We clean out livestock sheds, warehouses and underground car parks, and our people still walk in with a fogger on the shoulder and breathe what they spray. I want a small radio-controlled robot on tracks that carries its own thermal fogger, so the driver stays outside. It should lay a dense hot fog and be able to point it all the way round. It carries 10 litres of liquid as two separate 5 litre lots, because we often use two products that mustn't mix before they're sprayed. Both are sprayed at once and should be out within half an hour, and the fogger should get through two fillings before it needs anything else. There's no mains or compressor on site, so it has to start with what's on board.

It has to go through an 800 mm door and into our van, so at most 1.6 m long and 750 mm high, and no more than 100 kg empty. Floors are wet and dirty, with sills and hoses up to 50 mm and ramps up to 15 degrees. I'd like at least 0.8 m/s on the flat and two hours of mixed driving on a charge. It gets splashed with disinfectant and wiped down every day. If the radio drops, someone hits stop or the machine tips, it must stand still and the fogger must shut down. Raw liquid must not keep running if the fogger goes out.

We expect to build about 60 a year, and it should cost us around 7,000 euros to make. How and where the parts get made is up to you.

## Design

**What the brief asks of the machine**

The limit is 100 kg empty. With 11.5 kg of liquid and petrol I design for 112 kg, or 1.1 kN. Three cases size the machine:
- A 15° ramp: 1.1 kN × sin 15° = 285 N, plus about 106 N of rolling drag, is 391 N.
- A turn on the spot: with friction of 0.7 and 450 mm between the outer road wheels, 0.7 × 1.1 kN × 0.45 m / 4 = 87 N m. Over 550 mm between tracks that is 157 N a side.
- A drop off a sill: all the weight on one track at 2 g, 2.2 kN.

**Making the fog and aiming it**

1. *Petrol makes the heat.* Boiling 20 litres an hour takes about 20 × 2.6 MJ = 52 MJ, or 14 kW. A 48 V, 20 Ah battery holds 0.96 kWh and would last four minutes. A pulse jet burning 1.9 litres of petrol an hour releases about 17 kW, and its air valve is a plain PTFE diaphragm.
2. *The robot turns, not the barrel.* A pan and tilt head would need two more drives and flexible fuel and liquid lines. Two separately driven tracks already turn the machine on the spot, so the barrel is fixed, level, 540 mm above the floor. This serves the cost aim; the price is that the driver can't raise the fog.
3. *Each liquid has its own line.* Each 5 litre tank has its own pump, solenoid valve, tap and 0.9 mm nozzle, so the two liquids meet only in the hot gas. At 0.3 bar a nozzle passes 0.64 mm² × 7.7 m/s × 0.7 = 3.4 ml/s, about 12 litres an hour.

**Living with a red-hot engine**

4. *Material.* Chamber, cone, head and resonator are stainless 310; the cooler jackets are 304.
5. *One fixed point.* From its anchor to the chamber's rear the engine is 627 mm long. About 750 K hotter, it grows 627 × 17e-6 × 750 = 8 mm. Anchored at the rear, it would carry the nozzles along. I anchor it between them, 22 and 23 mm away, where they move about 0.3 mm in holes with 1 mm of room. The rear slides in the drum's cap. The igniter stands on its own plate, 9.5 mm behind the cold engine.
6. *Air jackets.* Air enters the drum's front, runs back outside an inner jacket, and returns past the chamber and along the resonator. A perforated guard covers the nozzle tube right to its mouth. Ending 137 mm short, it would leave the hot end bare, which can burn someone or light straw.

**Tracks that stay on over sills**

7. *Sprung arms.* Wheels fixed to the frame would tip the hot engine and tanks at every sill. Three swing arms a side, each with a shock of 56 mm stroke, give the wheels about 30 to 44 mm of travel. End springs are 9.3 N/mm; the middle ones are 5.2 N/mm, as that arm has none of the track's pull.
8. *Sprung idler.* Rising arms slacken the track. A 3 N/mm spring moves the idler 25 mm out to take this up. After 3 mm inward a tube makes it solid against the drive's pull. A screw takes up wear and frees the track.
9. *Light carriers.* Side plates and arms are 4 mm aluminium; steel of that thickness would weigh three times as much. All ten wheel stations share one hub, axle and bearing size, which serves cost.
10. *Posts.* Each carrier hangs on two steel stubs in 28 × 2 mm cross tubes. With the whole 2.2 kN on one stub, the tube sees 2.2 kN × 80 mm = 176 N m at the hull wall, 177 MPa against 235.

**Driving and turning**

11. *Motor and ratio.* A 400 W, 3,000 rpm motor on a 25:1 worm gives 120 rpm and 24 N m, 48 at peak. Nine teeth of 52.7 mm make 0.95 m/s. The ramp needs 195 N × 75.5 mm = 15 N m a side. Turning on it needs 27 N m, which is for short spells only. The worm lets the motors lie lengthwise.
12. *Own shaft bearings.* At peak the track pulls 636 + 2 × 160 = 956 N. A sprocket on the reducer's shaft would hang 88 mm out and load the worm wheel's bearings with 84 N m. Two 6204 bearings in a flanged housing take it instead. The 20 mm shaft sees 956 N × 42 mm = 40 N m, 51 MPa in bending, and about 74 MPa together with the torque of 48 N m.
13. *Sprocket.* A nylon disc runs between two rows of lugs, and steel pins on both faces drive them.
14. *Cameras.* From outside a shed full of fog the driver can't see the machine. A wireless camera therefore looks out at each end, from the nose and from the tank shelf, and a screen goes with the hand control; screen and hand control aren't in the model yet. The robot drives in first and fogs as it backs out, ahead of its fog. Each camera has its own battery, charged along with the robot's, so no more cables pass the hull.

**Hull, balance and wet floors**

15. *Hull.* It is welded 2 mm steel, with 6 mm doublers at the drives. An aluminium deck and tail panel close it on foam that is squeezed from 3 to 2 mm.
16. *Balance.* Filled tanks, 10.6 kg at 535 mm behind the middle wheel, pull the tail down. The 6.5 kg battery goes in the nose, 323 mm ahead.
17. *Bumper.* The barrel's mouth stands 340 mm ahead of the tracks and would meet every wall first. A bumper of 25 × 2 mm steel tube reaches 50 mm past it. Its legs lie level, so a push runs straight along them, and their feet span the nose wall from its bend to the rim. At the foot of a 15° ramp the floor rises (812 − 222) × tan 15° = 158 mm below it; it is 296 mm up.

**Stopping fuel and liquid**

18. The stop button feeds every 12 V output. Opening it drops the contactor, shuts brakes and valves, and closes the petrol valve at the tank. The board does the same on loss of signal or tipping. A pressure switch, joined to the engine by a tube, lies in the liquid pumps' feed, so a flame-out cuts them.
19. A hand pump supplies starting air and puts pressure on the petrol tank, so no compressor is needed.

**Making 60 a year**

- Laser cutting, bending and welding for hull, bumper, carriers, arms, jackets and boxes. No dedicated press tools.
- Turning for wheels, shafts, hubs, dampers and pump. The seats in the welded hubs are bored last, since welding distorts them.
- The chamber cone is spun. The carburettor is investment cast, because its neck, bell and cross barrel would take many milling set-ups.
- The two orange covers are printed in PA12; 120 a year don't pay for moulds.
- Bought: tracks, gearmotors, springs, battery, driver, cameras, liquid pumps, valves and liquid tanks.

**Cables and hoses**

- Power goes from pack to fuse, main switch, contactor and driver. On the control board, leads with unlike pins have unlike plugs.
- One gland takes the fogger's cable and aerial through the deck. No cable crosses a moving joint.
- Petrol runs in PTFE tube along the base, outside the equipment box.

**Assembly and service**

1. Weld and coat the hull; fit shelf, bumper and cameras.
2. Lower in the gearmotors, hang them on two studs each, and push in the shaft cartridges from outside.
3. Build the carriers with inner wheels and hang them. Slide each track on with its sprocket, then fit the outer wheels. A track change reverses this.
4. Fit battery and electrics; close tail and deck.
5. Build the fogger on its frame and fix it with four screws. Add tanks, strap and hoses.

**Check against the brief**

- 800 mm door: met, 705 mm over the axle ends.
- Length and height: met, about 1,490 mm of 1,600 from the bumper to the hose behind the tanks, and 672 mm of 750.
- 100 kg empty: met by estimate, 80.8 kg; weigh the first one.
- Two lots of 5 litres: met, each tank holds about 6 to the brim.
- Half an hour a lot: about 24 minutes by calculation; flow to be tested.
- Dense hot fog: to be tested. At 24 litres an hour, boiling all the liquid would take about 17 kW, as much as the petrol gives, so part of it will leave as droplets. If they are too coarse, the nozzles must be smaller; at 20 litres an hour two fillings take 60 minutes, which also needs a larger petrol tank.
- Fuel for two fillings: to be tested. Above the outlet, 128 × 95 × 145 mm is 1.76 litres, or 55 minutes; two fillings take about 48, which leaves 7 for starting and both drives in, a thin margin. If that falls short, the tank must be taller.
- Fog all round: met by turning, at one height. With drag this takes (157 + 55) N × 75.5 mm = 16 N m a side, against 24.
- 0.8 m/s: met, 0.95 at rated speed.
- 15° ramp: torque met, 15 N m a side against 24. The centre of mass, estimated 67 mm behind the middle wheel, leaves 161 mm to the rear wheel; to be tested with full tanks. Grip takes a friction of tan 15° = 0.27, not yet shown on wet dirt; if the tracks slip, they need another tread. When it backs up a ramp, the floor rises 390 × tan 15° = 105 mm below the shelf's end. That is 151 mm up at rest but 89 with the rear arms fully up, so longer bump rings must stop these sooner.
- 50 mm sills: to be tested. The belly clears 100 mm at rest. With the rear arms fully up and the front ones at rest, its tail end sinks by 33 × 647 / 450 = 47 mm, to 53 mm, and may touch, which the longer bump rings must also prevent.
- Two hours' driving: level running takes 110 N × 0.95 m/s / 0.6 = 174 W, plus about 50 W for brakes, pumps and controls, so four hours. Mixed driving to be tested.
- Starting, stopping and flame-out: provided for; to be tested.
- Splashes: the hull is sealed, but the equipment box on the deck only sheds water; to be tested, and its notches sealed if water gets in. Disinfectant can attack bare aluminium, zinc plating and brass; the buyer has to name the products before these finishes are settled.
- 60 a year: the processes suit it.
- 7,000 euros: not costed; parts and labour have to be priced before release. The fixed barrel, shared wheel parts and printed covers serve it.

Weak spots: the hot engine comes within 1.5 mm of the igniter plate, less 0.2 mm for every 100 K in the 106 mm of pipe and block behind the chamber. Their heat has to be measured and the plate set further back to suit. How hot the barrel guard gets, above all at the mouth, has to be measured before release. The bumper's top is 322 mm above the floor, so a rail at the barrel's height, 501 to 579 mm, still meets the mouth first, and the driver must keep clear of it until the bumper gets a post on each side of the fog jet, as high as the barrel's top. At full speed 112 kg bring 112 × 0.95² / 2 = 51 J to the bumper; whether it then stays ahead of the mouth has to be tested. The tail has no bumper: a wall behind meets the hose first, 60 mm behind the shelf, and then the rear camera, which stands 36 mm behind it. If that camera breaks, the driver backs out blind. A tail bumper has to be added; the length limit leaves 110 mm for it. There is no range sensor, so the driver depends on the cameras. A full turn while fogging lays fog on the way out too, where the cameras see little; whether the driver can still bring the robot out has to be tested, and range sensors added if not. Sight and radio range indoors have to be tested, with cameras and control both on 2.4 GHz, and the cameras add to the cost.

design.py (build123d, millimetres) builds the pieces and their assembly, and ends with product, the parts list, where each made piece names the folder of its shop programs. Its other words: bodies: what moves as one, the first standing still; joins: how the copies of a body hold; joints: a tree, each at 0 in the pose drawn; stops: copies that meet at the end of a range; loops: pins that close a linkage; couples: gears, screws, belts and cables; followers: pushed along until they touch; rolls: how it runs on the floor; springs: their two ends; cables: drawn only; order: each copy with the way it comes from, and how far; show: about six seconds of the product at work; along: threaded on before the wire is fixed; carries: the load of its use; yearly: how many are made in a year; spec: the ratings, loads, sizes and flows of such a product; drives: what moves each axis; tools: tool points with their payload. Part 1 of 5:

FILE: design.py
"""Tracked fogging robot: a skid-steered crawler with a pulse-jet fogger on its deck.

X points to the rear, Y to the robot's right, Z up; the origin is on the floor under the middle road wheel.
"""
from math import acos, atan2, cos, degrees, dist, hypot, radians, sin, tan

from build123d import *


SIDES = (-1, 1)  # left, right
TAP_DRILL = {3: 2.5, 4: 3.3, 5: 4.2, 6: 5.0, 8: 6.8, 10: 8.5}
CLEARANCE = {3: 3.4, 4: 4.5, 5: 5.5, 6: 6.6, 8: 8.4, 10: 10.5, 12: 12.5}
CLINCH_HOLE = {4: 5.4, 5: 6.4, 6: 8.7}
SEAT_GRIP = 0.02  # N7: a bearing's seat is so much under its outer ring
SEAT_END_PLAY = 0.15  # a seat is so much deeper than its bearing, so that the clamping loads the inner rings alone
WELD_GAP = 0.2  # play of a tube in the plate that it is welded into

# ---- Running gear: axes as (x, z) ----
TRACK_Y, TRACK_W, BAND_T, CORD_DEPTH, LUG_COUNT = 275, 148, 8, 2.5, 38
TREAD_H, TREAD_BASE, TREAD_TOP, TREAD_RAMP, BLOCK_L, BLOCK_W = 6, 13, 7, 24, 25, 40
LUG_H, LUG_BASE, LUG_TOP, LUG_IN, LUG_OUT = 18, 30, 16, 15, 44
FRONT, MIDDLE, REAR, IDLER, ROLLER, SPROCKET = (-222, 68), (0, 68), (228, 68), (-338, 271), (254, 264), (359, 170)
AXLES = (FRONT, MIDDLE, REAR, IDLER, ROLLER)
WHEEL_PHASE = (0, -8, -22, 5, -15)
ROAD_WHEEL = dict(d=108, holes=6, hole_d=20, circle=68)
IDLER_WHEEL = dict(d=140, holes=6, hole_d=25, circle=88)
ROLLER_WHEEL = dict(d=88, holes=8, hole_d=10, circle=60)
WHEEL_BACK, WHEEL_WEB, WHEEL_BOSS, WHEEL_FACE = 11, 23, 26, 31  # from the bearing's face
WHEEL_RECESS = 8  # in the back of each wheel
WHEEL_RIM, WHEEL_BOSS_D, WHEEL_NOSE_D, WHEEL_FILLET = 4, 28, 17.5, 2
WHEEL_BEARING = (12, 32, 10)  # 6201-2RS
HUB_D, HUB_HALF, HUB_BORE = 40, 37, 28
AXLE_HALF, AXLE_SHOULDER_D, AXLE_THREAD, AXLE_THREAD_FROM, AXLE_RELIEF = 77.5, 16, 10, 61.5, (7.8, 3.15)
AXLE_SEAT_D, AXLE_WHEEL_D = 12.006, 11.96  # k5 in the bearing, a slip fit in the wheel

# ---- Carrier ----
PLATE_T, SPAN = 4, 66
CARRIER = Plane((IDLER[0], 0, IDLER[1])).rotated((0, 3.2, 0))  # its X runs back along the idler slide
CARRIER_TOP, CARRIER_FROM, CARRIER_TO = 30, 52, 556
PLATE_EDGE = ((-286, 232, 6), (-324, 203, 10), (-291, 150, 18), (-226, 165, 20), (-128, 151, 30), (-54, 112, 18), (-12, 136, 8),
              (108, 129, 8), (141, 80, 20), (204, 137, 6), (205, 176, 6), (278, 247, 10), (278, 288, 24), (230, 288, 20))
PLATE_WINDOWS = (((-201, 222), (-193, 178), (-149, 173), (-139, 220)), ((-100, 212), (-100, 191), (-59, 190), (-59, 211)),
                 ((21, 208), (20, 158), (62, 157), (63, 207)), ((83, 204), (82, 150), (111, 149), (112, 203)),
                 ((97, 247), (80, 224), (128, 222), (129, 246)), ((153, 238), (143, 221), (182, 190), (208, 223), (191, 236)))
CROSS_AT, CROSS_W, CROSS_H, CROSS_BAR = (-18, 227), 42, 74, 8
SIGHT_FIRST, SIGHT_PITCH, SIGHT_SIZE = 108, 36, (28, 19)
SPANNER_WINDOW = (265, -3, 17, 44)
SHOCK_WINDOW = (468, 66, 46)  # in the carrier's top
POSTS, POST_D, POST_SPACER, POST_WASHER = ((-226, 194), (135, 194)), 17.7, (30, 4), (25, 6)
POST_HOLE, POST_SLOT = 18.5, 21.5  # the front post locates the carrier; a slot for the rear one takes the scatter of the welds

# ---- Tensioner: a screw sets a nut inside the slide, and a spring between nut and idler keeps the track taut as the arms move ----
SLIDE_W, SLIDE_H, SLIDE_WALL, SLIDE_FROM, SLIDE_TO, SLIDE_END_T = 65, 50, 4, -28, 206, 12
SLIDE_BOLTS, SLIDE_SLOT_TO, THRUST_AT, THRUST_T = (105, 158), 228, 248, 8
SLIDE_SPACER, SLIDE_FLANGE, SLIDE_WASHER, SLIDE_PLAY = 10, (22, 4.5), (20, 10.5, 2), 0.3
SLIDE_PAD, SLIDE_PAD_W, SLIDE_PAD_T = (80, 204), 54, CARRIER_TOP - PLATE_T - SLIDE_H / 2
SLIDE_NOTCH, PUNCH_HOLE = (13, 4.5), 14  # nut and seat pass the clinch nuts, which are set through holes in the slide's floor
IDLER_TRAVEL = (-25, 3)  # on the spring: out, 44 mm of track, as the arms rise; in, to a solid stop, under the drive's pull
STRETCH_TRAVEL = 8  # by the screw, for a worn track
IDLER_PLAY = 0.1  # between idler and band, which the spring takes up
SEAT_T, STOP_TUBE, IDLER_SPRING = 4, (20, 2), (32, 3, 13)  # the spring's diameter, wire and coils
SEAT_TO, NUT_AT = HUB_D / 2 + SEAT_T, SLIDE_BOLTS[1] - 6 / 2 + IDLER_TRAVEL[0] - SLIDE_END_T

# ---- Swing arms and shocks ----
PIVOTS = ((-283, 176), (-52, 139), (148, 110))
EYES = ((-193, 81), (36, 116), (225, 184))
SHOCK_ANGLES, SHOCK_L = (56, 86, 143.5), 130
SHOCK_STROKE, SHOCK_SAG = 56, 15  # the robot's weight shuts each shock by a quarter of its stroke
SHOCK_TOPS = tuple((x + SHOCK_L * cos(radians(a)), z + SHOCK_L * sin(radians(a))) for (x, z), a in zip(EYES, SHOCK_ANGLES))
ARM_SPAN, ARM_PIVOT_R, ARM_HUB_R, ARM_EYE_R = 47, 20, 26, 15
PIVOT_TUBE_D, PIVOT_TUBE_L, BUSH, BUSH_GRIP = 26, 63.2, (16, 18, 12), 0.08
BUSH_SPARE = 0.15  # a plastic bush's free bore is so much over its size, and closes to a running fit as it is pressed in
SLEEVE_D, SLEEVE_BORE = 15.95, 12.3
FORK_PLAY = 0.4  # sleeves and pins are so much shorter than the welded and coated forks that they slide into
EYE_D, EYE_W, EYE_BORE, PIN_D, PIN_COLLAR_D, PIN_THREAD_L = 22, 16, 12, 11.92, 16, 15
SPRING_D, SPRING_WIRE, MIDDLE_WIRE, SPRING_COILS, SPRING_FROM, SPRING_TO = 38, 4, 3.5, 8.5, 16, 117
COLLAR_D, COLLAR_PILOT_D, COLLAR_PILOT_L, RETAINER_T, RETAINER_BORE = 40, 29.5, 4, 3, 16
DAMPER_D, DAMPER_BORE, DAMPER_TOP, DAMPER_HEAD = 22, 16, -22, -9  # z from the upper pivot: the barrel runs on past it, which makes room for the stroke
TRUNNION_FLATS, TRUNNION_DEPTH, PIN_FLATS = 36, 8, (13, 8)  # the body hangs on two short pins, each with flats for a spanner
DAMPER_ROD_D, DAMPER_PISTON, ROD_BUSH, BUMP_T, DAMPER_PLUG = 10, (15.9, 10), (10, 12, 15), 4, (20, 1.5, 4)
ROD_STUD_L, ROD_RELIEF, ROD_TAPPED, EYE_TAPPED, REAMER_LEDGE = 8.5, (6.2, 2), 13, 10.5, (15.5, 0.6)
EYE_FROM, EYE_SHOULDER, EYE_END = SPRING_TO - COLLAR_PILOT_L, SPRING_TO + RETAINER_T, SHOCK_L + 10
DAMPER_END = EYE_FROM - BUMP_T - (SHOCK_STROKE - SHOCK_SAG)  # shut, the bump ring meets the barrel's end
DAMPER_FLOOR = DAMPER_END - ROD_BUSH[2]
DAMPER_ROD_FROM = DAMPER_FLOOR - SHOCK_SAG  # open, the piston meets the barrel's floor

# ---- Track drive: z along the shaft, from the hull's outer face ----
DRIVE_BEARING, DRIVE_SEAL, DRIVE_BEARINGS_AT, SEAL_AT, SEAL_GRIP = (20, 47, 14), (30, 47, 7), (-1, 31), 46.5, 0.2  # 6204-2RS
HOUSING_FLANGE_D, HOUSING_FLANGE, HOUSING_FROM, HOUSING_TO, HOUSING_BORE = 96, (1, 9), -3, 54, 41
REDUCER_SPIGOT, REDUCER_CIRCLE, REDUCER_BORE, REDUCER_HALF, REDUCER_OFFSET = 60, 75, 18, 36.5, 40  # size 040 worm reducer
REDUCER_FLANGE_X, MOTOR_W, MOTOR_L, BRAKE_L, RATIO = -70, 80, 100, 33, 25
REDUCER_TILT, STUD_L, STUD_OUT = -12, 35, 17  # the motor points up, and draws out over the rear cross beam; the reducer hangs on two studs
MOTOR_PILOT, MOTOR_CIRCLE, MOTOR_SHAFT = 70, 90, 14  # the standard 80 frame
SHAFT_FROM, SHAFT_TO, SHAFT_COLLAR, SHAFT_SEAT_D, SHAFT_HUB_D, SHAFT_THREAD = -80, 79, (25, -5), 20.008, 19.97, 16
KEY_W, KEY_DEPTH, KEYWAY_DEPTH, REDUCER_KEY, HUB_KEY = 6, 3.5, 2.8, (-45, 50), (66, 22)  # DIN 6885 A: middle, length
HUB_NOSE, HUB_FLANGE, HUB_END, HUB_NOSE_D, HUB_FLANGE_D, SHAFT_CAP = 45, (56, 66), 80, 30, 66, (25, 5)
SPROCKET_D, SPROCKET_HALF, SPROCKET_RIM_HALF, SPROCKET_STEP_D, SPROCKET_EYE_D = 146, 14, 12, 90, 26
SPROCKET_BOLTS, SPROCKET_BOLT_CIRCLE, SPROCKET_BOLT_PHASE, SPROCKET_COUNTERBORE = 6, 50, 20, (12.5, 8)
PINS, PIN_CIRCLE, PIN_PHASE, DRIVE_PIN_D, DRIVE_PIN_L, DRIVE_PIN_HOLE, DRIVE_PIN_SPIGOT = 9, 130, 3.5, 16, 18, 12, (11.9, 11.9)

# ---- Hull ----
HULL_HALF, HULL_T, HULL_TOP, HULL_FLOOR, NOSE_X, TAIL_X, DECK_END, TAIL_SLOPE = 195, 2, 367, 100, -412, 452, 345, 26.5
TAIL_TOP = HULL_TOP - (TAIL_X - DECK_END) * tan(radians(TAIL_SLOPE))
BELLY = ((NOSE_X, HULL_TOP), (NOSE_X, 250), (-318, HULL_FLOOR), (425, HULL_FLOOR), (TAIL_X, 140), (TAIL_X, TAIL_TOP))
INSIDE_HALF, FLOOR_Z = HULL_HALF - HULL_T, HULL_FLOOR + HULL_T
DOUBLER_T, DOUBLER = 6, ((335, FLOOR_Z, 2), (400, FLOOR_Z, 2), (TAIL_X - HULL_T, 152, 2), (TAIL_X - HULL_T, 195, 2), (380, 217, 44), (312, 217, 44), (312, 140, 30))
TAIL = Plane((DECK_END, 0, HULL_TOP)).rotated((0, TAIL_SLOPE, 0))
RIM_T, HATCH_HALF, HATCHES, TAIL_HATCH = 2, 167, ((-380, -52), (-28, 312)), (33, 91)
DECK_T, DECK_HALF, DECK_X, TAIL_PANEL_X = 3, 191, (-407, 340), (8, 116)
GASKET_T, RIVET_NUT_HEAD, RIVET_NUT_D, RIVET_NUT_L = 3, (13, 2), 9, 20  # the covers bear on the nuts' heads, and squeeze the foam by a third
DECK_Z = HULL_TOP + RIVET_NUT_HEAD[1] + DECK_T
DECK_SCREW_Y = 180
DECK_SCREWS = (*((x, y) for x in (-394, 327) for y in (-DECK_SCREW_Y, 0, DECK_SCREW_Y)), (-40, -109), (-40, 109))
TAIL_SCREWS = tuple((x, y) for x in (19, 105) for y in (-145, 0, 145))
STOP_AT, SWITCH_AT, CHARGE_AT, PANEL_HOLE = (70, 60), (64, -70), (64, 135), 22.3
GLAND_AT, BREATHER_AT = (-72, -10), (0, 280)
BEAM_D, BEAM_WALL, BEAM_HALF, STUB_PLUG, STUB_HOLLOW, STUB_THREAD = 28, 2, 205, 25, (16, -12), 18
BEARER_W, BEARER_H, BEARER_T, BEARER_SCREW_Y, BEARER_PITCH = 32, 16, 1.2, 150, 80
BATTERY_X, BATTERY_Z, BATTERY = -323, 244, (150, 270, 95)  # in the nose, to balance the tanks
BATTERY_SOCKETS = ((90, 50), 65)  # on its rear face
TRAY_T, TRAY_H, STRAP_W, STRAP_HALF, BATTERY_PAD_GAP = 2, 18, 25, 162, 2
ELECTRICS_X, ELECTRICS_Z, ELECTRICS, ELECTRICS_T = -133, FLOOR_Z + BEARER_H, (146, 2 * STRAP_HALF), 5
BEARERS = tuple((x + s * BEARER_PITCH / 2, z) for x, z in ((BATTERY_X, BATTERY_Z), (ELECTRICS_X, ELECTRICS_Z)) for s in SIDES)
BEARER_SCREWS = tuple((a * BEARER_PITCH / 2, b * BEARER_SCREW_Y) for a in SIDES for b in SIDES)
DRIVER_AT, CONTACTOR_AT, FUSE_AT, CONVERTER_AT, BOARD_AT, RECEIVER_AT = (0, -85), (-48, 100), (-8, 100), (42, 100), (-16, 15), (55, 15)
DRIVER_FEET, FOOT_PITCH, UNIT_FOOT_T = tuple((x, y) for x in (-62, 62) for y in (-45, 45)), 64, 3.5
UNIT_SCREWS = (*((DRIVER_AT[0] + x, DRIVER_AT[1] + y) for x, y in DRIVER_FEET),
               *((x, y + s * FOOT_PITCH / 2) for x, y in (CONTACTOR_AT, FUSE_AT, CONVERTER_AT) for s in SIDES))
BOARD, BOARD_T, BOARD_HOLES, STANDOFF_H = (110, 70), 1.6, tuple((x, y) for x in (-50, 50) for y in (-30, 30)), 10
BOARD_PLUGS = {"J1": (33, 27), "J2": (34, -14), "J3": (20, -30), "J4": (9, 27), "J5": (21, 27), "J6": (-11, 27), "J7": (-1, 27), "J8": (-31.5, 27), "J10": (-49, -18)}
SHELF, SHELF_T, SHELF_Z = (166, 326, 66), 3, 151
SHELF_SCREWS = tuple((y, z) for y in (-148, -28, 28, 148) for z in (170, 200))
TANK_X, TANK_Y, TANK_Z, TANK_H, TANK_WALL = TAIL_X + SHELF[0] / 2, 86, SHELF_Z + SHELF_T, 335, 1.5
TANK_PLAN, TANK_SHOULDER_R, TANK_NECK, CAP_D, CAP_H = (152, 140, 50), 12, (56, 21), 64, 20  # the plan's length, width and corner; the neck's diameter and height
TANK_PORT = (52, 6.2)  # in the shoulder: how far behind the neck, and its bore
FOAM_T, FOAM_H, FOAM_GRIP = 6, 94, 1  # tank and shelf each press so far into the foam, which squeezes it by a third
TANK_POST_X, TANK_POST, TANK_POST_H, DRAIN_D = 505, (40, 20, 1.5), 349, 10
WEBBING_W, WEBBING_T, LASHING_Z, LASHING_RISE = 25, 1.5, 442, 10.5  # the strap's height at the igniter plate, and its angle
LASHING_BAR, LASHING_SLOT = 10, (4, 28)  # it goes round a bar of the igniter plate's leg
BUCKLE_AT, BUCKLE, BUCKLE_WALL = 45, (22, 30, 7), 2  # along the strap; its length, height and thickness
KNOT_AT, KNOT_TURNS = 80, ((-28, 31, 5), (8, 13, 4))  # each turn's lean, height and radius
LOOSE_END, LOOSE_TWIST = ((2, -10), (9, -38), (21, -66), (36, -80)), 66  # from the knot: along and up; its turn from the strap's face

# ---- Bumper and cameras ----
BUMPER, BUMPER_AT, BUMPER_R, BUMPER_FRONT = (25, 2), (160, 309), 60, -812  # the tube; its legs' y and height; it reaches 50 mm past the barrel's mouth
BUMPER_FOOT, BUMPER_FOOT_SCREWS = (50, 108, 5), ((-16, -40), (-16, 40), (16, -40), (16, 40))
BUMPER_SCREWS = tuple((s * BUMPER_AT[0] + y, BUMPER_AT[1] + z) for s in SIDES for y, z in BUMPER_FOOT_SCREWS)
CAMERAS_Z, CAMERA_SCREW_Y, CAMERA_FOOT_T = (340, 184), 36, 3  # on the nose, where it looks over the bumper, and on the shelf
CAMERA_SCREWS = tuple(tuple((s * CAMERA_SCREW_Y, z) for s in SIDES) for z in CAMERAS_Z)

# ---- Fogger frame ----
RAIL, RAIL_WALL, RAIL_HALF, RAILS_X, RAILS_Y = 20, 1.5, 190, (-147, 145), (-45, 125)
FOOT_L, FOOT_T, FOOT_REACH = 36, 3, 33
FOOT_SCREWS = tuple((x - FOOT_REACH, s * DECK_SCREW_Y) for x in RAILS_X for s in SIDES)
BASE_T, BASE_EDGE = 2, ((-152, -55), (108, -55), (108, -107), (256, -107), (256, 16), (269, 28), (269, 76), (160, 135), (-152, 135))
BASE_WINDOWS = (((-95, 95), (48, 113)), ((160, 225), (-85, 10)))  # under the drum and the fuel tank
BASE_Z = DECK_Z + RAIL + BASE_T
CLIPS_X, CLIP_Y, CLIP_W, CLIP_H, CLIP_WIRE, CLIP_R = (-62, 59), -49.5, 33, 9, 2.5, 4

# ---- Pulse jet and its jackets: x along the barrel ----
BARREL_Y, BARREL_Z = 80, 540
NOZZLE_TUBE, NOZZLE_X = (55, 1), (-762, -110)
GUARD_D, GUARD_T, GUARD_X = 78, 0.8, (NOZZLE_X[0], -175)
SLOT, SLOT_PITCH, SLOT_ROWS, SLOT_MARGIN = (13, 4.5), 20, 24, 27
DRUM_D, DRUM_T, DRUM_X, DRUM_VENTS, DRUM_SLOTS = 112, 0.8, (-175, 175), (12, 9, 92), (-90, 10, 5, 10)
JACKET, JACKET_X, DISC_T, JACKET_VENTS = (90, 0.8), (-110, 150), 2, (6, 5.5, 99.5, 40)  # count, width, circle and angle of the vents
TAB_W, TAB_L, TAB_SCREW, TAB_ANGLES = 14, 19, 12, (90, 210, 330)
SADDLES_X, SADDLE_W, SADDLE_FOOT, SADDLE_SCREWS = (-100, 130), 90, 24, ((-15, -25), (-15, 25))
RESONATOR, RESONATOR_X = (28, 1.5), (-690, -55)
SPIDER_X, SPIDER_T, SLIP_PLAY = -477, 8, 0.4  # the engine is fast between its nozzles, and grows 8 mm to the rear when hot
ANCHOR_D, SPIDER_HOLE = 66, (4.1, 7)
CHAMBER, CHAMBER_X, CONE_L, CONE_SKIRT, CONE_TIP_R, HEAD_T = (75, 1.5), (10, 150), 70, 8, 19, 3
INTAKE, INTAKE_X, BLOCK, BLOCK_BORE, PLUG_THREAD = (25, 2), 234, 45, 20, 14  # the plug is M14 x 1.25
BLOCK_Z = BARREL_Z + 2.5
CARB_H, CARB_GASKET_T, CARB_BOLTS, THROAT_D, THROAT_Z, VALVE_ROOM = 64, 1.5, ((-16, -16), (16, 16)), 14, 18, (34, 11)
CARB_FLANGE, CARB_NECK_D, CARB_BELL, CARB_FILLET = (7, 6), 28, (42, 45, 52), 1.5  # the flanges' thickness and corner; the bell's diameter, from, to
CARB_BARREL_Z, CARB_BARREL = 33, (22, -26)  # across the neck: its diameter and nose
CARB_COLLAR = (28, 18, BLOCK / 2)  # diameter, from, to; it ends flush with the flanges, since the hot engine grows toward the igniter plate
CARB_CHEST, CARB_LOBES = ((-12, 20), (20, 43), 18), (((-12, 0), (26, 43)), ((4, 20), (20, 43)))  # on the left side: x, z and reach; two lobes stand on it
CARB_CORE = (15, 11)  # the collar's end is cored out: diameter, and x of its floor
CARB_RIB, CARB_PADS = ((-1, 5), 18), (12, 16)  # the rib's x and reach; the width of the pads for fittings and jet
CARB_Z = BLOCK_Z + BLOCK / 2 + CARB_GASKET_T
CARB_BOLT_DEPTH, EARTH_AT, EARTH_DEPTH, DIFFUSER_L = 12, (12, -12), 8.5, 5
JET_HEX, JET_TIP, JET_THREAD_FROM, JET_ORIFICE, JET_BORE, JET_PORT = (14, 22), (6, -19), -13, (0.6, 3), 4, (5, 5.2)
JET_GUIDE, JET_TAPPED = (5, 9, 14), 15.5  # the needle's guide: diameter, from, to; its M6 x 0.5 thread begins above
NEEDLE_POINT, NEEDLE_STEM_D, NEEDLE_GROOVE, NEEDLE_THREAD, NEEDLE_KNOB = (0.3, 0.8, 4), 3, (3.5, 11, 12.5), (16.5, 27), (14, 28.5, 34.5)
NEEDLE_SET = 1.5  # so deep in the orifice, 1.8 turns from shut, it passes 1.9 litres of petrol an hour
SENSE_Z, AIR_JET_Z, PORT_DEPTH = 11, 25, 6  # the starting air comes in above the jet, and sweeps down past its mouth
TUBE_D, TUBE_BORE, FITTING_L, FITTING_THREAD, SOCKET_L = 4, 2.5, 14, 4, 7  # PTFE tube for petrol and air, and its M5 fittings
VALVE_PLATE_Z, VALVE_PLATE_T, VALVE_PLATE, VALVE_PORTS = CARB_Z + CARB_H + CARB_GASKET_T, 3, (58, -89, 54), (8, 5, 22)
DIAPHRAGM_D, DIAPHRAGM_T, STOP_SPIGOT = 30, 0.5, (6.5, 0.45)  # the spigot bears on the plate, and the diaphragm is squeezed by a tenth
AIR_COVER = ((0, 60, -90, 55), (12, 63, -91, 56), (22, 59, -89, 48), (31, 51, -85, 5), (37, 37, -77, -30))  # height, width, y from, y to
AIR_COVER_SCREWS, AIR_COVER_RIB, COVER_WALL = ((0, -68), (0, 38)), (1.6, 0.7), 2.5  # a rib runs round its second and third section
SPARK_COVER = ((0, 96, 10, 78), (10, 96, 10, 78), (15, 90, 13, 75), (18, 76, 18, 68))  # height, width, z from, z to
SPARK_SKIRT = ((0, 92, -20, 40), (8, 92, -20, 40), (11, 86, -17, 40))  # its shallower lower part
SPARK_COVER_Y, SPARK_COVER_SCREWS = -30, ((-62, 30), (-42, 60))
SPARK_PLATE_X, SPARK_PLATE_T = INTAKE_X + BLOCK / 2 + 9.5, 3  # it stands on the base, clear of the hot engine
SPARK_LEG, SPARK_FOOT, SPARK_FOOT_SCREWS = (-46, -10), 23, ((-12, -38), (-12, -18))
IGNITER_AT, IGNITER_LEADS, LEAD_HOLE = (-14, 44), (-42, 34), 16

# ---- Liquid lines: height, x of the tap, x of the nozzle, corners as (x, distance from the barrel's axis) ----
LINE_Y, LINE_D, LINE_WALL, LINE_R, LINE_END, TAP_SOCKET = -30, 6, 1, 12, 47, 15
LINES = ((510, -344, -500, ((-470, 100), (-500, 72))), (540, -274, -455, ((-455, 82),)))
BOSS_D, BOSS_FROM, BOSS_TO, DOSING_FROM, DOSING_HEX, DOSING_TO, DOSING_BORE, ORIFICE, ORIFICE_L = 14, 10.5, 24, 10, (14, 41, 47), 55, 4.5, 0.9, 4
UNION_CONE, UNION_BORE = (7.5, 24), 6.1  # ISO 8434-1, 6 LL: the mouth and angle of the olive's seat
UNION_CONE_L = (UNION_CONE[0] - UNION_BORE) / 2 / tan(radians(UNION_CONE[1] / 2))

# ---- Equipment box, sign and hand pump ----
BOX_X, BOX_BACK, BOX, BOX_T, LID_T = -21, 20, (228, 61.5, 194.5), 2, 1.5
BOX_FRONT = BOX_X - BOX[0] / 2
BOX_FLANGE, BOX_FOOT_X, BOX_SCREWS_X, RAIL_SCREW_Y = 24, (-66, 80), (-45, 60), 5
FUEL_TAP_AT, FUEL_TAP_L, FUEL_TAP_PORTS, VENT_AT, HOSE_HOLE = (-24, 452), 17, (9, 22), (-26, 572), (-12, 425, 26)
SOLENOID_SCREWS, FEED_PUMPS, FEED_PUMP_SCREWS = (14, 32), ((20, 470), (20, 530)), ((-18, -24), (-18, 24))
CUT_OFF_AT, CUT_OFF_SCREWS = (-62, 558), ((0, -18), (0, 18))
BACK_NUTS = (*((x + u, z + v) for x, z in FEED_PUMPS for u, v in FEED_PUMP_SCREWS), *((CUT_OFF_AT[0] + u, CUT_OFF_AT[1] + v) for u, v in CUT_OFF_SCREWS))
SIGN_X, SIGN_Z, SIGN_T, PAD_T, PAD_H, PADS_Z = (-149, 94), (BASE_Z, 540), 2, 3, 26, (445, 527)
PUMP_Y, PUMP_Z, PUMP_D, PUMP_BORE, PUMP_X, PUMP_THREAD_L = -20, 645, 28, 25, (-128, 130), 10
PUMP_CAP_D, PUMP_CAP_T, PUMP_POSTS_X, POST_W, POST_T = 32, 8, (-104, 106), 28, 1.5
POST_GAP, POST_WRAP, POST_FOOT, POST_SCREW_Z, POST_SCREW_WASHER = 3, 316, 14, 619, (18, 6.4, 1.6)
PUMP_RAIL, PUMP_RAIL_T = (-135, 135, -40, 13), 2
ROD_D, ROD_X, ROD_THREAD_L, GRIP_D, GRIP_L, GRIP_FLUTES = 8, (-161, 122), 25, 24, 59, (8, 10, 0.8)  # count, cutter and depth of the flutes
PISTON_X, PISTON_T, PISTON_BORE, PISTON_HUB = 105, 4, 6.1, (12, 33)  # the hub ends the stroke while the rod is still well guided

# ---- Fuel tank and its louvred guard ----
FUEL_X, FUEL_Y, FUEL_TANK, FUEL_T, FUEL_FLANGE, FUEL_TOP_T = 184.5, -39, (131, 98, 182), 1.5, 16, 4
FUEL_TOP_Z = BASE_Z + BASE_T + FUEL_TANK[2]
FUEL_SCREWS = tuple((x, y) for x in (-55, 55) for y in (-57, 57))
FILLER_AT, FILLER_D, FILLER_BORE, FILLER_H, FUEL_CAP_D = (44, 14), 30, 24, 14, 37
FILLER_DIP = 20  # the neck reaches so far into the tank, which keeps that much air under the top
AIR_TEE_AT, PRESSURE_INLET_AT, LID_SCREWS = (161 - FUEL_X, PUMP_Y - FUEL_Y), (-5, 34), ((-45, -57), (45, -57))
TANK_VENT_AT = (-40, 35)
FUEL_OUTLET_AT, OUTLET_BOSS, OUTLET_SPIGOT, VALVE_BODY, VALVE_COIL = (30, 18), (18, 8), 14, (17, 16), (24, 26)  # x and height on the far wall
SHIELD, SHIELD_Y, SHIELD_T, SHIELD_CORNER, SHIELD_R = (155, 62, 180), -108, 0.8, 18, 1
SHIELD_TAB_X, SHIELD_TAB_D = -15, 16
LOUVRE, LOUVRE_ROWS, LOUVRE_PITCH, LOUVRE_FIRST, LOUVRE_X, LOUVRE_SIDE_Y = (34, 8, 5), 12, 14.4, 11, 31.5, 43


# ---------------------------------------------------------------- sketches that many pieces share

def half_section(*corners):
    """Half the section of a turned piece. A corner is (diameter, z), or (diameter, z, chamfer)."""
    spots, points = [Vector(c[0] / 2, c[1]) for c in corners], []
    for k, (corner, spot) in enumerate(zip(corners, spots)):
        neighbours = (spots[k - 1], spots[(k + 1) % len(spots)])
        points += [spot + (other - spot).normalized() * corner[2] for other in neighbours] if len(corner) > 2 else [spot]
    with BuildSketch(Plane.XZ) as section:
        with BuildLine():
            Polyline(points, close=True)
        make_face()
    return section.sketch


def rounded(corners, radius=0):
    """A closed outline with round corners. A corner is (x, y), or (x, y, its own radius)."""
    with BuildSketch() as outline:
        with BuildLine():
            FilletPolyline([c[:2] for c in corners], radius=[c[2] if len(c) > 2 else radius for c in corners], close=True)
        make_face()
    face = outline.sketch.face()
    return face if face.normal_at().Z > 0 else -face


def wrapped(circles):
    """What a taut band encloses round circles (x, y, radius), given anticlockwise."""
    following = [*circles[1:], circles[0]]
    normals = [atan2(b[1] - a[1], b[0] - a[0]) - acos((a[2] - b[2]) / dist(a[:2], b[:2])) for a, b in zip(circles, following)]
    with BuildSketch() as outline:
        with BuildLine():
            for k, (a, b) in enumerate(zip(circles, following)):
                CenterArc(a[:2], a[2], degrees(normals[k - 1]), degrees(normals[k] - normals[k - 1]) % 360)
                Line(*((c[0] + c[2] * cos(normals[k]), c[1] + c[2] * sin(normals[k])) for c in (a, b)))
        make_face()
    return outline.sketch


def bent(plane, corners, thickness, radius=None):
    """The section of a bent sheet: one face runs through the corners, and the metal lies to its left."""
    radius = radius or thickness
    points = [Vector(c) for c in corners]
    ways = [(b - a).normalized() for a, b in zip(points, points[1:])]
    lefts = [Vector(-w.Y, w.X) for w in (ways[0], *ways, ways[-1])]
    others = [p + (a + b) * (thickness / (1 + a.dot(b))) for p, a, b in zip(points, lefts, lefts[1:])]
    to_left = [a.cross(b).Z > 0 for a, b in zip(ways, ways[1:])]
    with BuildSketch(plane) as section:
        with BuildLine():
            FilletPolyline(points, radius=[radius + thickness * left for left in to_left])
            FilletPolyline(others, radius=[radius + thickness * (not left) for left in to_left])
            Line(points[0], others[0])
            Line(points[-1], others[-1])
        make_face()
    return section.sketch


def circles(plane, spots, d):
    """Holes of one size."""
    with BuildSketch(plane) as holes:
        with Locations(*spots):
            Circle(d / 2)
    return holes.sketch


def panel(x, y, radius):
    """A rectangle from x[0] to x[1] and y[0] to y[1], with round corners."""
    return rounded(((x[0], y[0]), (x[1], y[0]), (x[1], y[1]), (x[0], y[1])), radius)


def polar(diameter, count, start=0):
    """Evenly spaced points on a circle."""
    return [(diameter / 2 * cos(radians(a)), diameter / 2 * sin(radians(a))) for a in (start + k * 360 / count for k in range(count))]


def on_carrier(along, up):
    """(x, z) of a point that is measured along the idler slide and up from it."""
    point = CARRIER.from_local_coords((along, 0, up))
    return point.X, point.Z


def tube(d, wall, length):
    """A cut length of round tube, or a plain ring, standing on z = 0."""
    with BuildPart() as piece:
        with BuildSketch():
            Circle(d / 2)
            Circle(d / 2 - wall, mode=Mode.SUBTRACT)
        extrude(amount=length)
    return piece.part


def ring(d, bore, length):
    return tube(d, (d - bore) / 2, length)


def tapped(d, depth):
    """The room of a blind tapped hole that goes down from z = 0."""
    with BuildPart() as hole:
        revolve(half_section((0, 0), (d, 0), (d, -depth), (TAP_DRILL[d], -depth), (TAP_DRILL[d], -depth - 3), (0, -depth - 3)), Axis.Z)
    return hole.part


LOW = (Align.CENTER, Align.CENTER, Align.MIN)
HIGH = (Align.CENTER, Align.CENTER, Align.MAX)


# ---------------------------------------------------------------- carrier and tensioner

def make_side_plate():
    top = [(*on_carrier(along, CARRIER_TOP), 3) for along in (CARRIER_TO + 4, CARRIER_FROM - 2)]
    slope = -degrees(atan2(CARRIER.z_dir.X, CARRIER.z_dir.Z))
    with BuildPart() as plate:
        with BuildSketch():
            add(rounded((*PLATE_EDGE, *top)))
            for window in PLATE_WINDOWS:
                add(rounded(window, 2.5), mode=Mode.SUBTRACT)
            with Locations([on_carrier(SIGHT_FIRST + k * SIGHT_PITCH, 2) for k in range(4)]):  # the slide's travel is read here
                RectangleRounded(*SIGHT_SIZE, 2, rotation=slope, mode=Mode.SUBTRACT)
            with Locations(on_carrier(*SPANNER_WINDOW[:2])):
                RectangleRounded(*SPANNER_WINDOW[2:], 2, rotation=slope, mode=Mode.SUBTRACT)
            waist, shoulder = CROSS_BAR / 2 * hypot(CROSS_W, CROSS_H) / CROSS_H, CROSS_BAR / 2 * hypot(CROSS_W, CROSS_H) / CROSS_W
            upright = ((0, shoulder), (CROSS_W / 2 - waist, CROSS_H / 2), (waist - CROSS_W / 2, CROSS_H / 2))
            lying = ((waist, 0), (CROSS_W / 2, shoulder - CROSS_H / 2), (CROSS_W / 2, CROSS_H / 2 - shoulder))
            with Locations(CROSS_AT):  # four triangles leave a cross
                for triangle in (upright, lying):
                    for turn in (0, 180):
                        add(rounded(triangle, 1.5), rotation=turn + slope, mode=Mode.SUBTRACT)
            for spots, d in ((PIVOTS, CLEARANCE[12]), (SHOCK_TOPS, CLEARANCE[8]), (POSTS[:1], POST_HOLE), ([ROLLER], HUB_D + WELD_GAP)):
                add(circles(Plane.XY, spots, d), mode=Mode.SUBTRACT)
            with Locations(POSTS[1]):
                SlotOverall(POST_SLOT, POST_HOLE, mode=Mode.SUBTRACT)
        extrude(amount=PLATE_T)
    return plate.part


def make_carrier_top():
    with BuildPart() as top:
        with BuildSketch():
            with Locations(((CARRIER_FROM + CARRIER_TO) / 2, 0)):
                Rectangle(CARRIER_TO - CARRIER_FROM, SPAN)
            slot_from = SLIDE_BOLTS[0] + IDLER_TRAVEL[0] - STRETCH_TRAVEL - SLIDE_SPACER / 2  # this end stops the slide when the track is off
            with Locations(((slot_from + SLIDE_SLOT_TO) / 2, 0)):
                SlotOverall(SLIDE_SLOT_TO - slot_from, CLEARANCE[10], mode=Mode.SUBTRACT)
            with Locations((SPANNER_WINDOW[0], 0)):
                RectangleRounded(*SPANNER_WINDOW[2:], 2, mode=Mode.SUBTRACT)
            with Locations((SHOCK_WINDOW[0], 0)):
                RectangleRounded(*SHOCK_WINDOW[1:], 10, mode=Mode.SUBTRACT)
        extrude(amount=PLATE_T)
    return top.part


def make_thrust_wall():
    with BuildPart() as wall:
        with BuildSketch():
            Rectangle(SPAN, SLIDE_H)
            Circle((10 + WELD_GAP) / 2, mode=Mode.SUBTRACT)
        extrude(amount=THRUST_T)
    return wall.part


def make_post_spacer():
    return tube(*POST_SPACER, SPAN)


def make_post_washer():  # thick enough to bridge the post's hole
    return ring(POST_WASHER[0], CLEARANCE[10], POST_WASHER[1])


def make_idler_slide():
    with BuildPart() as slide:
        with BuildSketch(Plane.YZ.offset(SLIDE_FROM)):
            RectangleRounded(SLIDE_W, SLIDE_H, SLIDE_WALL)
            Rectangle(SLIDE_W - 2 * SLIDE_WALL, SLIDE_H - 2 * SLIDE_WALL, mode=Mode.SUBTRACT)
        extrude(amount=SLIDE_TO - SLIDE_FROM)
        with Locations(Plane.XZ):
            Hole((HUB_D + WELD_GAP) / 2)
        for d, way in ((CLINCH_HOLE[6], 1), (PUNCH_HOLE, -1)):
            extrude(circles(Plane.XY, [(x, 0) for x in SLIDE_BOLTS], d), amount=way * SLIDE_H, mode=Mode.SUBTRACT)
    return slide.part


def make_slide_spacer():  # the bolt tightens on it, and the slide hangs free from its flange
    (flange, thick), neck, bore = SLIDE_FLANGE, SLIDE_PAD_T + PLATE_T + SLIDE_WASHER[2] + SLIDE_PLAY, CLEARANCE[6]
    with BuildPart() as spacer:
        revolve(half_section((bore, 0), (SLIDE_SPACER, 0, 0.3), (SLIDE_SPACER, neck), (flange, neck, 0.3), (flange, neck + thick, 1.5), (bore, neck + thick)), Axis.Z)
    return spacer.part


def make_slide_pad():  # runs under the carrier's top
    with BuildPart() as pad:
        extrude(panel(SLIDE_PAD, (-SLIDE_PAD_W / 2, SLIDE_PAD_W / 2), 4), amount=SLIDE_PAD_T)
        with Locations([(x, 0) for x in SLIDE_BOLTS]):
            Hole(CLEARANCE[10] / 2)
    return pad.part


def slide_plug(thickness):
    """A plate that runs inside the slide, and can't turn there."""
    wide, high = (size - 2 * SLIDE_WALL - 2 * SLIDE_PLAY for size in (SLIDE_W, SLIDE_H))
    with BuildPart() as plug:
        with BuildSketch():
            RectangleRounded(wide, high, 2)
            with Locations((0, high / 2)):
                RectangleRounded(SLIDE_NOTCH[0], 2 * SLIDE_NOTCH[1], 1, mode=Mode.SUBTRACT)
        extrude(amount=thickness)
    return plug.part


def make_slide_end():  # the tension screw's nut; backed off, it meets the stop bolt and draws the idler in for a track change
    with BuildPart() as end:
        add(slide_plug(SLIDE_END_T))
        Hole(10 / 2)
    return end.part


def make_spring_seat():  # lies against the idler's hub
    return slide_plug(SEAT_T)


def make_stop_tube():  # guides the spring, and stops the idler's way in
    return tube(*STOP_TUBE, NUT_AT - SEAT_TO - IDLER_TRAVEL[1])


def coil_spring(d, wire, coils, length):
    """A compression spring with ground ends, as it is fitted."""
    with BuildPart() as spring:
        with BuildLine():
            coil = Helix(length / coils, length, (d - wire) / 2)
        with BuildSketch(Plane(coil @ 0, z_dir=coil % 0)):
            Circle(wire / 2)
        sweep(is_frenet=True)
        split(bisect_by=Plane.XY)
        split(bisect_by=Plane.XY.offset(length), keep=Keep.BOTTOM)
    return spring.part


def make_idler_spring():
    return coil_spring(*IDLER_SPRING, NUT_AT - SEAT_TO)


def slide_home():
    """How far the slide goes in before its hub meets the side plates' front edge."""
    top, foot = Vector(on_carrier(CARRIER_FROM - 2, CARRIER_TOP)), Vector(PLATE_EDGE[0][:2])
    edge, way = (top - foot).normalized(), Vector(on_carrier(1, 0)) - Vector(IDLER)
    return ((foot - Vector(IDLER)).cross(edge).Z - HUB_D / 2) / way.cross(edge).Z


# ---------------------------------------------------------------- swing arms and shocks

def arm_circles(k):
    """Pivot, hub and shock eye of arm k as circles about its pivot."""
    return [(x - PIVOTS[k][0], z - PIVOTS[k][1], r) for (x, z), r in ((PIVOTS[k], ARM_PIVOT_R), (AXLES[k], ARM_HUB_R), (EYES[k], ARM_EYE_R))]


def arm_plate(k, lobes, slots):
    pivot, hub, eye = arm_circles(k)
    with BuildPart() as arm:
        with BuildSketch():
            for lobe in lobes:
                add(wrapped(lobe))
            for a, b, width in slots:
                SlotCenterPoint(((a[0] + b[0]) / 2, (a[1] + b[1]) / 2), b, width, mode=Mode.SUBTRACT)
            for centre, d in ((pivot, PIVOT_TUBE_D + WELD_GAP), (hub, HUB_D + WELD_GAP), (eye, CLEARANCE[8])):
                with Locations(centre[:2]):
                    Circle(d / 2, mode=Mode.SUBTRACT)
        extrude(amount=PLATE_T)
    return arm.part


def make_front_arm():
    pivot, hub, eye = arm_circles(0)
    return arm_plate(0, [(pivot, hub), (hub, eye)], [((17, -33), (36, -66), 11)])


def make_middle_arm():
    return arm_plate(1, [arm_circles(1)], [((30, -14), (42, -23), 7), ((17, -33), (19, -36), 7)])


def make_rear_arm():
    return arm_plate(2, [arm_circles(2)], [((32, -6), (68, 6), 13)])


def make_hub():
    seat, depth = WHEEL_BEARING[1] - SEAT_GRIP, HUB_HALF - WHEEL_BEARING[2] - SEAT_END_PLAY
    with BuildPart() as hub:
        revolve(half_section((HUB_D, -HUB_HALF, 0.5), (HUB_D, HUB_HALF, 0.5), (seat, HUB_HALF, 0.5), (seat, depth), (HUB_BORE, depth),
                             (HUB_BORE, -depth), (seat, -depth), (seat, -HUB_HALF, 0.5)), Axis.Z)
    return hub.part


def sleeve(d, bore, length, lead=0.5):
    """A turned sleeve with a lead-in on all four edges."""
    with BuildPart() as piece:
        revolve(half_section((bore, 0, lead), (d, 0, lead), (d, length, lead), (bore, length, lead)), Axis.Z)
    return piece.part


def make_pivot_tube():
    return sleeve(PIVOT_TUBE_D, BUSH[1], PIVOT_TUBE_L)


def make_pivot_sleeve():
    return sleeve(SLEEVE_D, SLEEVE_BORE, SPAN - FORK_PLAY, 0.3)


def make_pivot_bush():
    bore, outside = BUSH[0] + BUSH_SPARE, BUSH[1] + BUSH_GRIP
    with BuildPart() as bush:
        revolve(half_section((bore, 1), (24, 1), (24, 0), (outside, 0), (outside, 1 - BUSH[2], 0.3), (bore, 1 - BUSH[2])), Axis.Z)
    return bush.part


SHOCK_SPACER_L = (ARM_SPAN - FORK_PLAY - EYE_W) / 2 - 0.1
TRUNNION_COLLAR_L = (SPAN - FORK_PLAY - TRUNNION_FLATS) / 2
TRUNNION_PIN_L = TRUNNION_COLLAR_L + TRUNNION_DEPTH - 0.5


def make_lower_shock_pin():
    core, collar, length = TAP_DRILL[8], SHOCK_SPACER_L, ARM_SPAN - FORK_PLAY
    with BuildPart() as pin:
        revolve(half_section((8, 0), (PIN_COLLAR_D, 0, 0.5), (PIN_COLLAR_D, collar, 0.3), (PIN_D, collar), (PIN_D, length, 0.5), (8, length),
                             (8, length - PIN_THREAD_L), (core, length - PIN_THREAD_L), (core, PIN_THREAD_L), (8, PIN_THREAD_L)), Axis.Z)
    return pin.part


def make_lower_shock_spacer():
    return sleeve(PIN_COLLAR_D, EYE_BORE, SHOCK_SPACER_L, 0.3)


def two_flats(width, start, end):
    """The room that two flats take from a round piece, on both sides of y = 0 between two heights."""
    with BuildPart() as room:
        with Locations([Rot(0, 0, turn) * Pos(0, width / 2, start) for turn in (0, 180)]):
            Box(2 * width, width, end - start, align=(Align.CENTER, Align.MIN, Align.MIN))
    return room.part


def make_upper_shock_pin():  # screwed to a side plate at z = 0
    core, collar, length = TAP_DRILL[8], TRUNNION_COLLAR_L, TRUNNION_PIN_L
    with BuildPart() as pin:
        revolve(half_section((8, 0), (PIN_COLLAR_D, 0, 0.5), (PIN_COLLAR_D, collar, 0.3), (PIN_D, collar), (PIN_D, length, 0.5), (core, length),
                             (core, PIN_THREAD_L), (8, PIN_THREAD_L)), Axis.Z)
        add(two_flats(PIN_FLATS[0], collar - PIN_FLATS[1], collar), mode=Mode.SUBTRACT)
    return pin.part


def make_damper_body():
    """The upper pivot is the origin, and z runs to the lower one."""
    seat, pilot, (ledge, ledge_l) = ROD_BUSH[1], SPRING_FROM + COLLAR_PILOT_L, REAMER_LEDGE
    with BuildPart() as body:
        revolve(half_section((DAMPER_BORE, DAMPER_TOP, 0.5), (DAMPER_D, DAMPER_TOP, 0.5), (DAMPER_D, DAMPER_HEAD), (COLLAR_D, DAMPER_HEAD, 1), (COLLAR_D, SPRING_FROM, 0.5),
                             (COLLAR_PILOT_D, SPRING_FROM), (COLLAR_PILOT_D, pilot, 1), (DAMPER_D, pilot), (DAMPER_D, DAMPER_END, 0.5), (seat, DAMPER_END, 0.5),
                             (seat, DAMPER_FLOOR), (ledge, DAMPER_FLOOR), (ledge, DAMPER_FLOOR - ledge_l), (DAMPER_BORE, DAMPER_FLOOR - ledge_l)), Axis.Z)
        add(two_flats(TRUNNION_FLATS, DAMPER_HEAD, SPRING_FROM), mode=Mode.SUBTRACT)
        with Locations([Plane((0, s * TRUNNION_FLATS / 2, 0), z_dir=(0, s, 0)) for s in SIDES]):
            Hole(EYE_BORE / 2, TRUNNION_DEPTH)
    return body.part


def make_damper_rod():  # z as on the body; M6 inside for the piston's screw, M8 outside for the eye
    (relief, relief_l), end = ROD_RELIEF, EYE_FROM + ROD_STUD_L
    with BuildPart() as rod:
        revolve(half_section((0, DAMPER_ROD_FROM), (DAMPER_ROD_D, DAMPER_ROD_FROM, 0.3), (DAMPER_ROD_D, EYE_FROM, 0.3), (relief, EYE_FROM), (relief, EYE_FROM + relief_l),
                             (8, EYE_FROM + relief_l), (8, end, 0.8), (0, end)), Axis.Z)
        with Locations(Plane((0, 0, DAMPER_ROD_FROM), z_dir=(0, 0, -1))):
            add(tapped(6, ROD_TAPPED), mode=Mode.SUBTRACT)
    return rod.part


def make_damper_piston():  # it shears the damping grease in the bore, about 0.5 N s/mm
    d, length = DAMPER_PISTON
    with BuildPart() as piston:
        revolve(half_section((PISTON_BORE, 0, 0.3), (d, 0, 1), (d, length, 1), (PISTON_BORE, length, 0.3)), Axis.Z)
    return piston.part


def damper_eye_blank():
    spigot = RETAINER_BORE - 0.2
    with BuildPart() as blank:
        revolve(half_section((0, EYE_FROM), (spigot, EYE_FROM, 0.5), (spigot, EYE_SHOULDER), (EYE_D, EYE_SHOULDER, 0.3), (EYE_D, EYE_END, 5), (0, EYE_END)), Axis.Z)
    return blank.part


def make_damper_eye():  # its shoulder carries the spring's retainer; z as on the body
    with BuildPart() as eye:
        add(damper_eye_blank())
        add(two_flats(EYE_W, EYE_SHOULDER, EYE_END), mode=Mode.SUBTRACT)
        with Locations(Plane((0, 0, EYE_FROM), z_dir=(0, 0, -1))):
            add(tapped(8, EYE_TAPPED), mode=Mode.SUBTRACT)
        with Locations(Plane.XZ.shift_origin((0, 0, SHOCK_L))):
            Hole(EYE_BORE / 2)
    return eye.part

def make_spring_retainer():  # z as on the body
    with BuildPart() as retainer:
        revolve(half_section((RETAINER_BORE, EYE_FROM), (COLLAR_PILOT_D, EYE_FROM, 1), (COLLAR_PILOT_D, SPRING_TO), (COLLAR_D, SPRING_TO, 0.5), (COLLAR_D, EYE_SHOULDER, 1),
                             (RETAINER_BORE, EYE_SHOULDER, 0.5)), Axis.Z)
    return retainer.part


def make_rod_bush():
    bore, outside, length = ROD_BUSH
    return sleeve(outside + BUSH_GRIP, bore + BUSH_SPARE, length, 0.3)


def make_bump_ring():  # stretched over the rod
    return ring(DAMPER_D, DAMPER_ROD_D - 0.4, BUMP_T)


def make_damper_plug():  # the barrel breathes through it; its rim lies on the barrel at z = 0
    (rim, thick, length), shank = DAMPER_PLUG, DAMPER_BORE + BUSH_GRIP
    with BuildPart() as plug:
        revolve(half_section((1, -thick), (rim, -thick, 0.5), (rim, 0), (shank, 0), (shank, length, 0.5), (DAMPER_BORE - 3, length), (DAMPER_BORE - 3, 0), (1, 0)), Axis.Z)
    return plug.part


def make_spring():
    return coil_spring(SPRING_D, SPRING_WIRE, SPRING_COILS, SPRING_TO - SPRING_FROM)


def make_middle_spring():  # softer, since the middle arm has none of the track's pull
    return coil_spring(SPRING_D, MIDDLE_WIRE, SPRING_COILS, SPRING_TO - SPRING_FROM)


def arm_swing(k, stroke):
    """Degrees that arm k rises while its shock shuts by so much."""
    a, b = dist(PIVOTS[k], EYES[k]), dist(PIVOTS[k], SHOCK_TOPS[k])
    opening = lambda length: degrees(acos((a * a + b * b - length * length) / (2 * a * b)))
    return opening(SHOCK_L) - opening(SHOCK_L - stroke)


# ---------------------------------------------------------------- wheels and track

def make_axle():
    shoulder, relief = HUB_HALF - WHEEL_BEARING[2], AXLE_THREAD_FROM + AXLE_RELIEF[1]
    half = ((AXLE_SHOULDER_D, shoulder, 0.5), (AXLE_SEAT_D, shoulder), (AXLE_SEAT_D, HUB_HALF), (AXLE_WHEEL_D, HUB_HALF + 1),
            (AXLE_WHEEL_D, AXLE_THREAD_FROM, 0.5), (AXLE_RELIEF[0], AXLE_THREAD_FROM), (AXLE_RELIEF[0], relief),
            (AXLE_THREAD, relief), (AXLE_THREAD, AXLE_HALF, 1), (0, AXLE_HALF))
    with BuildPart() as axle:
        revolve(half_section(*half, *((d, -z, *lead) for d, z, *lead in reversed(half))), Axis.Z)
    return axle.part


def wheel(d, holes, hole_d, circle, recessed=True):
    """A dished disc; its nose bears on the bearing's inner ring at z = 0."""
    bore, lip = WHEEL_BEARING[0], d - 2 * WHEEL_RIM
    with BuildPart() as disc:
        revolve(half_section((bore, 0, 0.5), (WHEEL_NOSE_D, 0, 0.3), (WHEEL_NOSE_D, 3), (WHEEL_BOSS_D, WHEEL_BACK), (d, WHEEL_BACK, 1), (d, WHEEL_FACE, 1),
                             (lip, WHEEL_FACE), (lip, WHEEL_WEB), (WHEEL_BOSS_D, WHEEL_WEB), (WHEEL_BOSS_D, WHEEL_BOSS), (bore, WHEEL_BOSS)), Axis.Z)
        fillet(disc.edges().filter_by_position(Axis.Z, WHEEL_WEB, WHEEL_WEB), WHEEL_FILLET)
        if recessed:
            floor = WHEEL_BACK + WHEEL_RECESS
            revolve(half_section((WHEEL_BOSS_D, WHEEL_BACK), (lip, WHEEL_BACK), (lip, floor), (WHEEL_BOSS_D, floor)), Axis.Z, mode=Mode.SUBTRACT)
            fillet(disc.edges().filter_by_position(Axis.Z, floor, floor), WHEEL_FILLET)
        with PolarLocations(circle / 2, holes):
            Hole(hole_d / 2)
    return disc.part


def make_road_wheel():
    return wheel(**ROAD_WHEEL)


def make_idler_wheel():
    return wheel(**IDLER_WHEEL)


def make_return_roller():
    return wheel(**ROLLER_WHEEL)


def track_line(depth):
    """The loop that lies so deep in the band, from its inner face."""
    wheels = ((SPROCKET, SPROCKET_D), (ROLLER, ROLLER_WHEEL["d"]), (IDLER, IDLER_WHEEL["d"] + 2 * IDLER_PLAY), (FRONT, ROAD_WHEEL["d"]), (REAR, ROAD_WHEEL["d"]))
    return wrapped([(*centre, d / 2 + depth) for centre, d in wheels])


def tread(base, top, width, ramp):
    """A bar across the band's outer face at y = 0; its ends fall away over the ramp."""
    with BuildPart() as bar:
        with BuildSketch():
            Polygon((-top / 2, -TREAD_H), (top / 2, -TREAD_H), (base / 2, 3), (-base / 2, 3), align=None)
        extrude(amount=width / 2, both=True)
        with BuildSketch(Plane.YZ):
            Polygon((3, -width / 2), (3, width / 2), (-2, width / 2), (-TREAD_H, width / 2 - ramp), (-TREAD_H, ramp - width / 2), (-2, -width / 2), align=None)
        extrude(amount=base, both=True, mode=Mode.INTERSECT)
    return bar.part


def make_track():
    cord = track_line(CORD_DEPTH).face().outer_wire()
    between_pins = radians(PIN_PHASE - 180 / PINS)
    first = cord.param_at_point(Vector(SPROCKET) + Vector(cos(between_pins), sin(between_pins)) * (SPROCKET_D / 2 + CORD_DEPTH))
    stations = [(first + k / LUG_COUNT) % 1 for k in range(LUG_COUNT)]
    places = [Location(cord @ u, degrees(atan2((cord % u).Y, (cord % u).X))) for u in stations]  # local y points into the loop
    inner, outer = CORD_DEPTH, CORD_DEPTH - BAND_T
    bar, block = tread(TREAD_BASE, TREAD_TOP, TRACK_W - 2, TREAD_RAMP), tread(BLOCK_L + 4, BLOCK_L, BLOCK_W, 2)
    with BuildPart() as track:
        with BuildSketch():
            add(track_line(BAND_T))
            add(track_line(0), mode=Mode.SUBTRACT)
        extrude(amount=TRACK_W / 2, both=True)
        with Locations([place * Pos(0, outer) for place in places]):
            add(bar)
            add(block)
        with BuildSketch(Plane.XY.offset(LUG_IN), Plane.XY.offset(-LUG_OUT)):
            with Locations(places):
                Polygon((-LUG_BASE / 2, inner - 2), (LUG_BASE / 2, inner - 2), (LUG_TOP / 2, inner + LUG_H), (-LUG_TOP / 2, inner + LUG_H), align=None)
        extrude(amount=LUG_OUT - LUG_IN)
    return track.part


# ---------------------------------------------------------------- track drive

REDUCER_BOLTS, WALL_BOLTS = polar(REDUCER_CIRCLE, 4, 45), polar(REDUCER_CIRCLE, 4, 45 + REDUCER_TILT)
MOTOR_BOLTS = polar(MOTOR_CIRCLE, 4, 45)
WORM = Plane((REDUCER_FLANGE_X, REDUCER_OFFSET, 0), x_dir=(0, 1, 0), z_dir=(-1, 0, 0))  # on the reducer's flange, z toward the motor


def make_bearing_housing():
    seat, shoulder = DRIVE_BEARING[1] - SEAT_GRIP, (DRIVE_BEARINGS_AT[0] + DRIVE_BEARING[2] + SEAT_END_PLAY, DRIVE_BEARINGS_AT[1] - SEAT_END_PLAY)
    pilot = REDUCER_SPIGOT - 0.1
    with BuildPart() as housing:
        revolve(half_section((seat, HOUSING_FROM, 0.5), (pilot, HOUSING_FROM, 0.5), (pilot, HOUSING_FLANGE[0]), (HOUSING_FLANGE_D, HOUSING_FLANGE[0], 0.5),
                             (HOUSING_FLANGE_D, HOUSING_FLANGE[1], 1), (REDUCER_SPIGOT, HOUSING_FLANGE[1]), (REDUCER_SPIGOT, HOUSING_TO, 1), (seat, HOUSING_TO, 1),
                             (seat, shoulder[1]), (HOUSING_BORE, shoulder[1]), (HOUSING_BORE, shoulder[0]), (seat, shoulder[0])), Axis.Z)
        with Locations(REDUCER_BOLTS):
            Hole(CLEARANCE[6] / 2)
    return housing.part


def make_housing_gasket():
    with BuildPart() as gasket:
        with BuildSketch():
            Circle(HOUSING_FLANGE_D / 2)
            Circle((REDUCER_SPIGOT + WELD_GAP) / 2, mode=Mode.SUBTRACT)
            add(circles(Plane.XY, REDUCER_BOLTS, CLEARANCE[6]), mode=Mode.SUBTRACT)
        extrude(amount=HOUSING_FLANGE[0])
    return gasket.part


def make_drive_shaft():
    tail, seats_to, floor = REDUCER_BORE - 0.03, HUB_NOSE, SHAFT_TO - SHAFT_THREAD
    with BuildPart() as shaft:
        revolve(half_section((0, SHAFT_FROM), (tail, SHAFT_FROM, 1), (tail, SHAFT_COLLAR[1]), (SHAFT_COLLAR[0], SHAFT_COLLAR[1], 0.5),
                             (SHAFT_COLLAR[0], DRIVE_BEARINGS_AT[0], 0.5), (SHAFT_SEAT_D, DRIVE_BEARINGS_AT[0]), (SHAFT_SEAT_D, seats_to), (SHAFT_HUB_D, seats_to + 1),
                             (SHAFT_HUB_D, SHAFT_TO, 1), (8, SHAFT_TO), (8, floor), (TAP_DRILL[8], floor), (TAP_DRILL[8], floor - 4), (0, floor - 4)), Axis.Z)
        for (middle, length), d in ((REDUCER_KEY, REDUCER_BORE), (HUB_KEY, DRIVE_BEARING[0])):
            with BuildSketch(Plane.YZ.offset(d / 2 - KEY_DEPTH)):
                with Locations((0, middle)):
                    SlotOverall(length, KEY_W, rotation=90)
            extrude(amount=KEY_W, mode=Mode.SUBTRACT)
    return shaft.part


def make_key(length):
    with BuildPart() as key:
        with BuildSketch(Plane.YZ):
            SlotOverall(length, KEY_W, rotation=90)
        extrude(amount=KEY_W)
    return key.part


def make_bearing_spacer():
    return sleeve(25, DRIVE_BEARING[0] + 0.5, DRIVE_BEARINGS_AT[1] - DRIVE_BEARINGS_AT[0] - DRIVE_BEARING[2], 0.3)
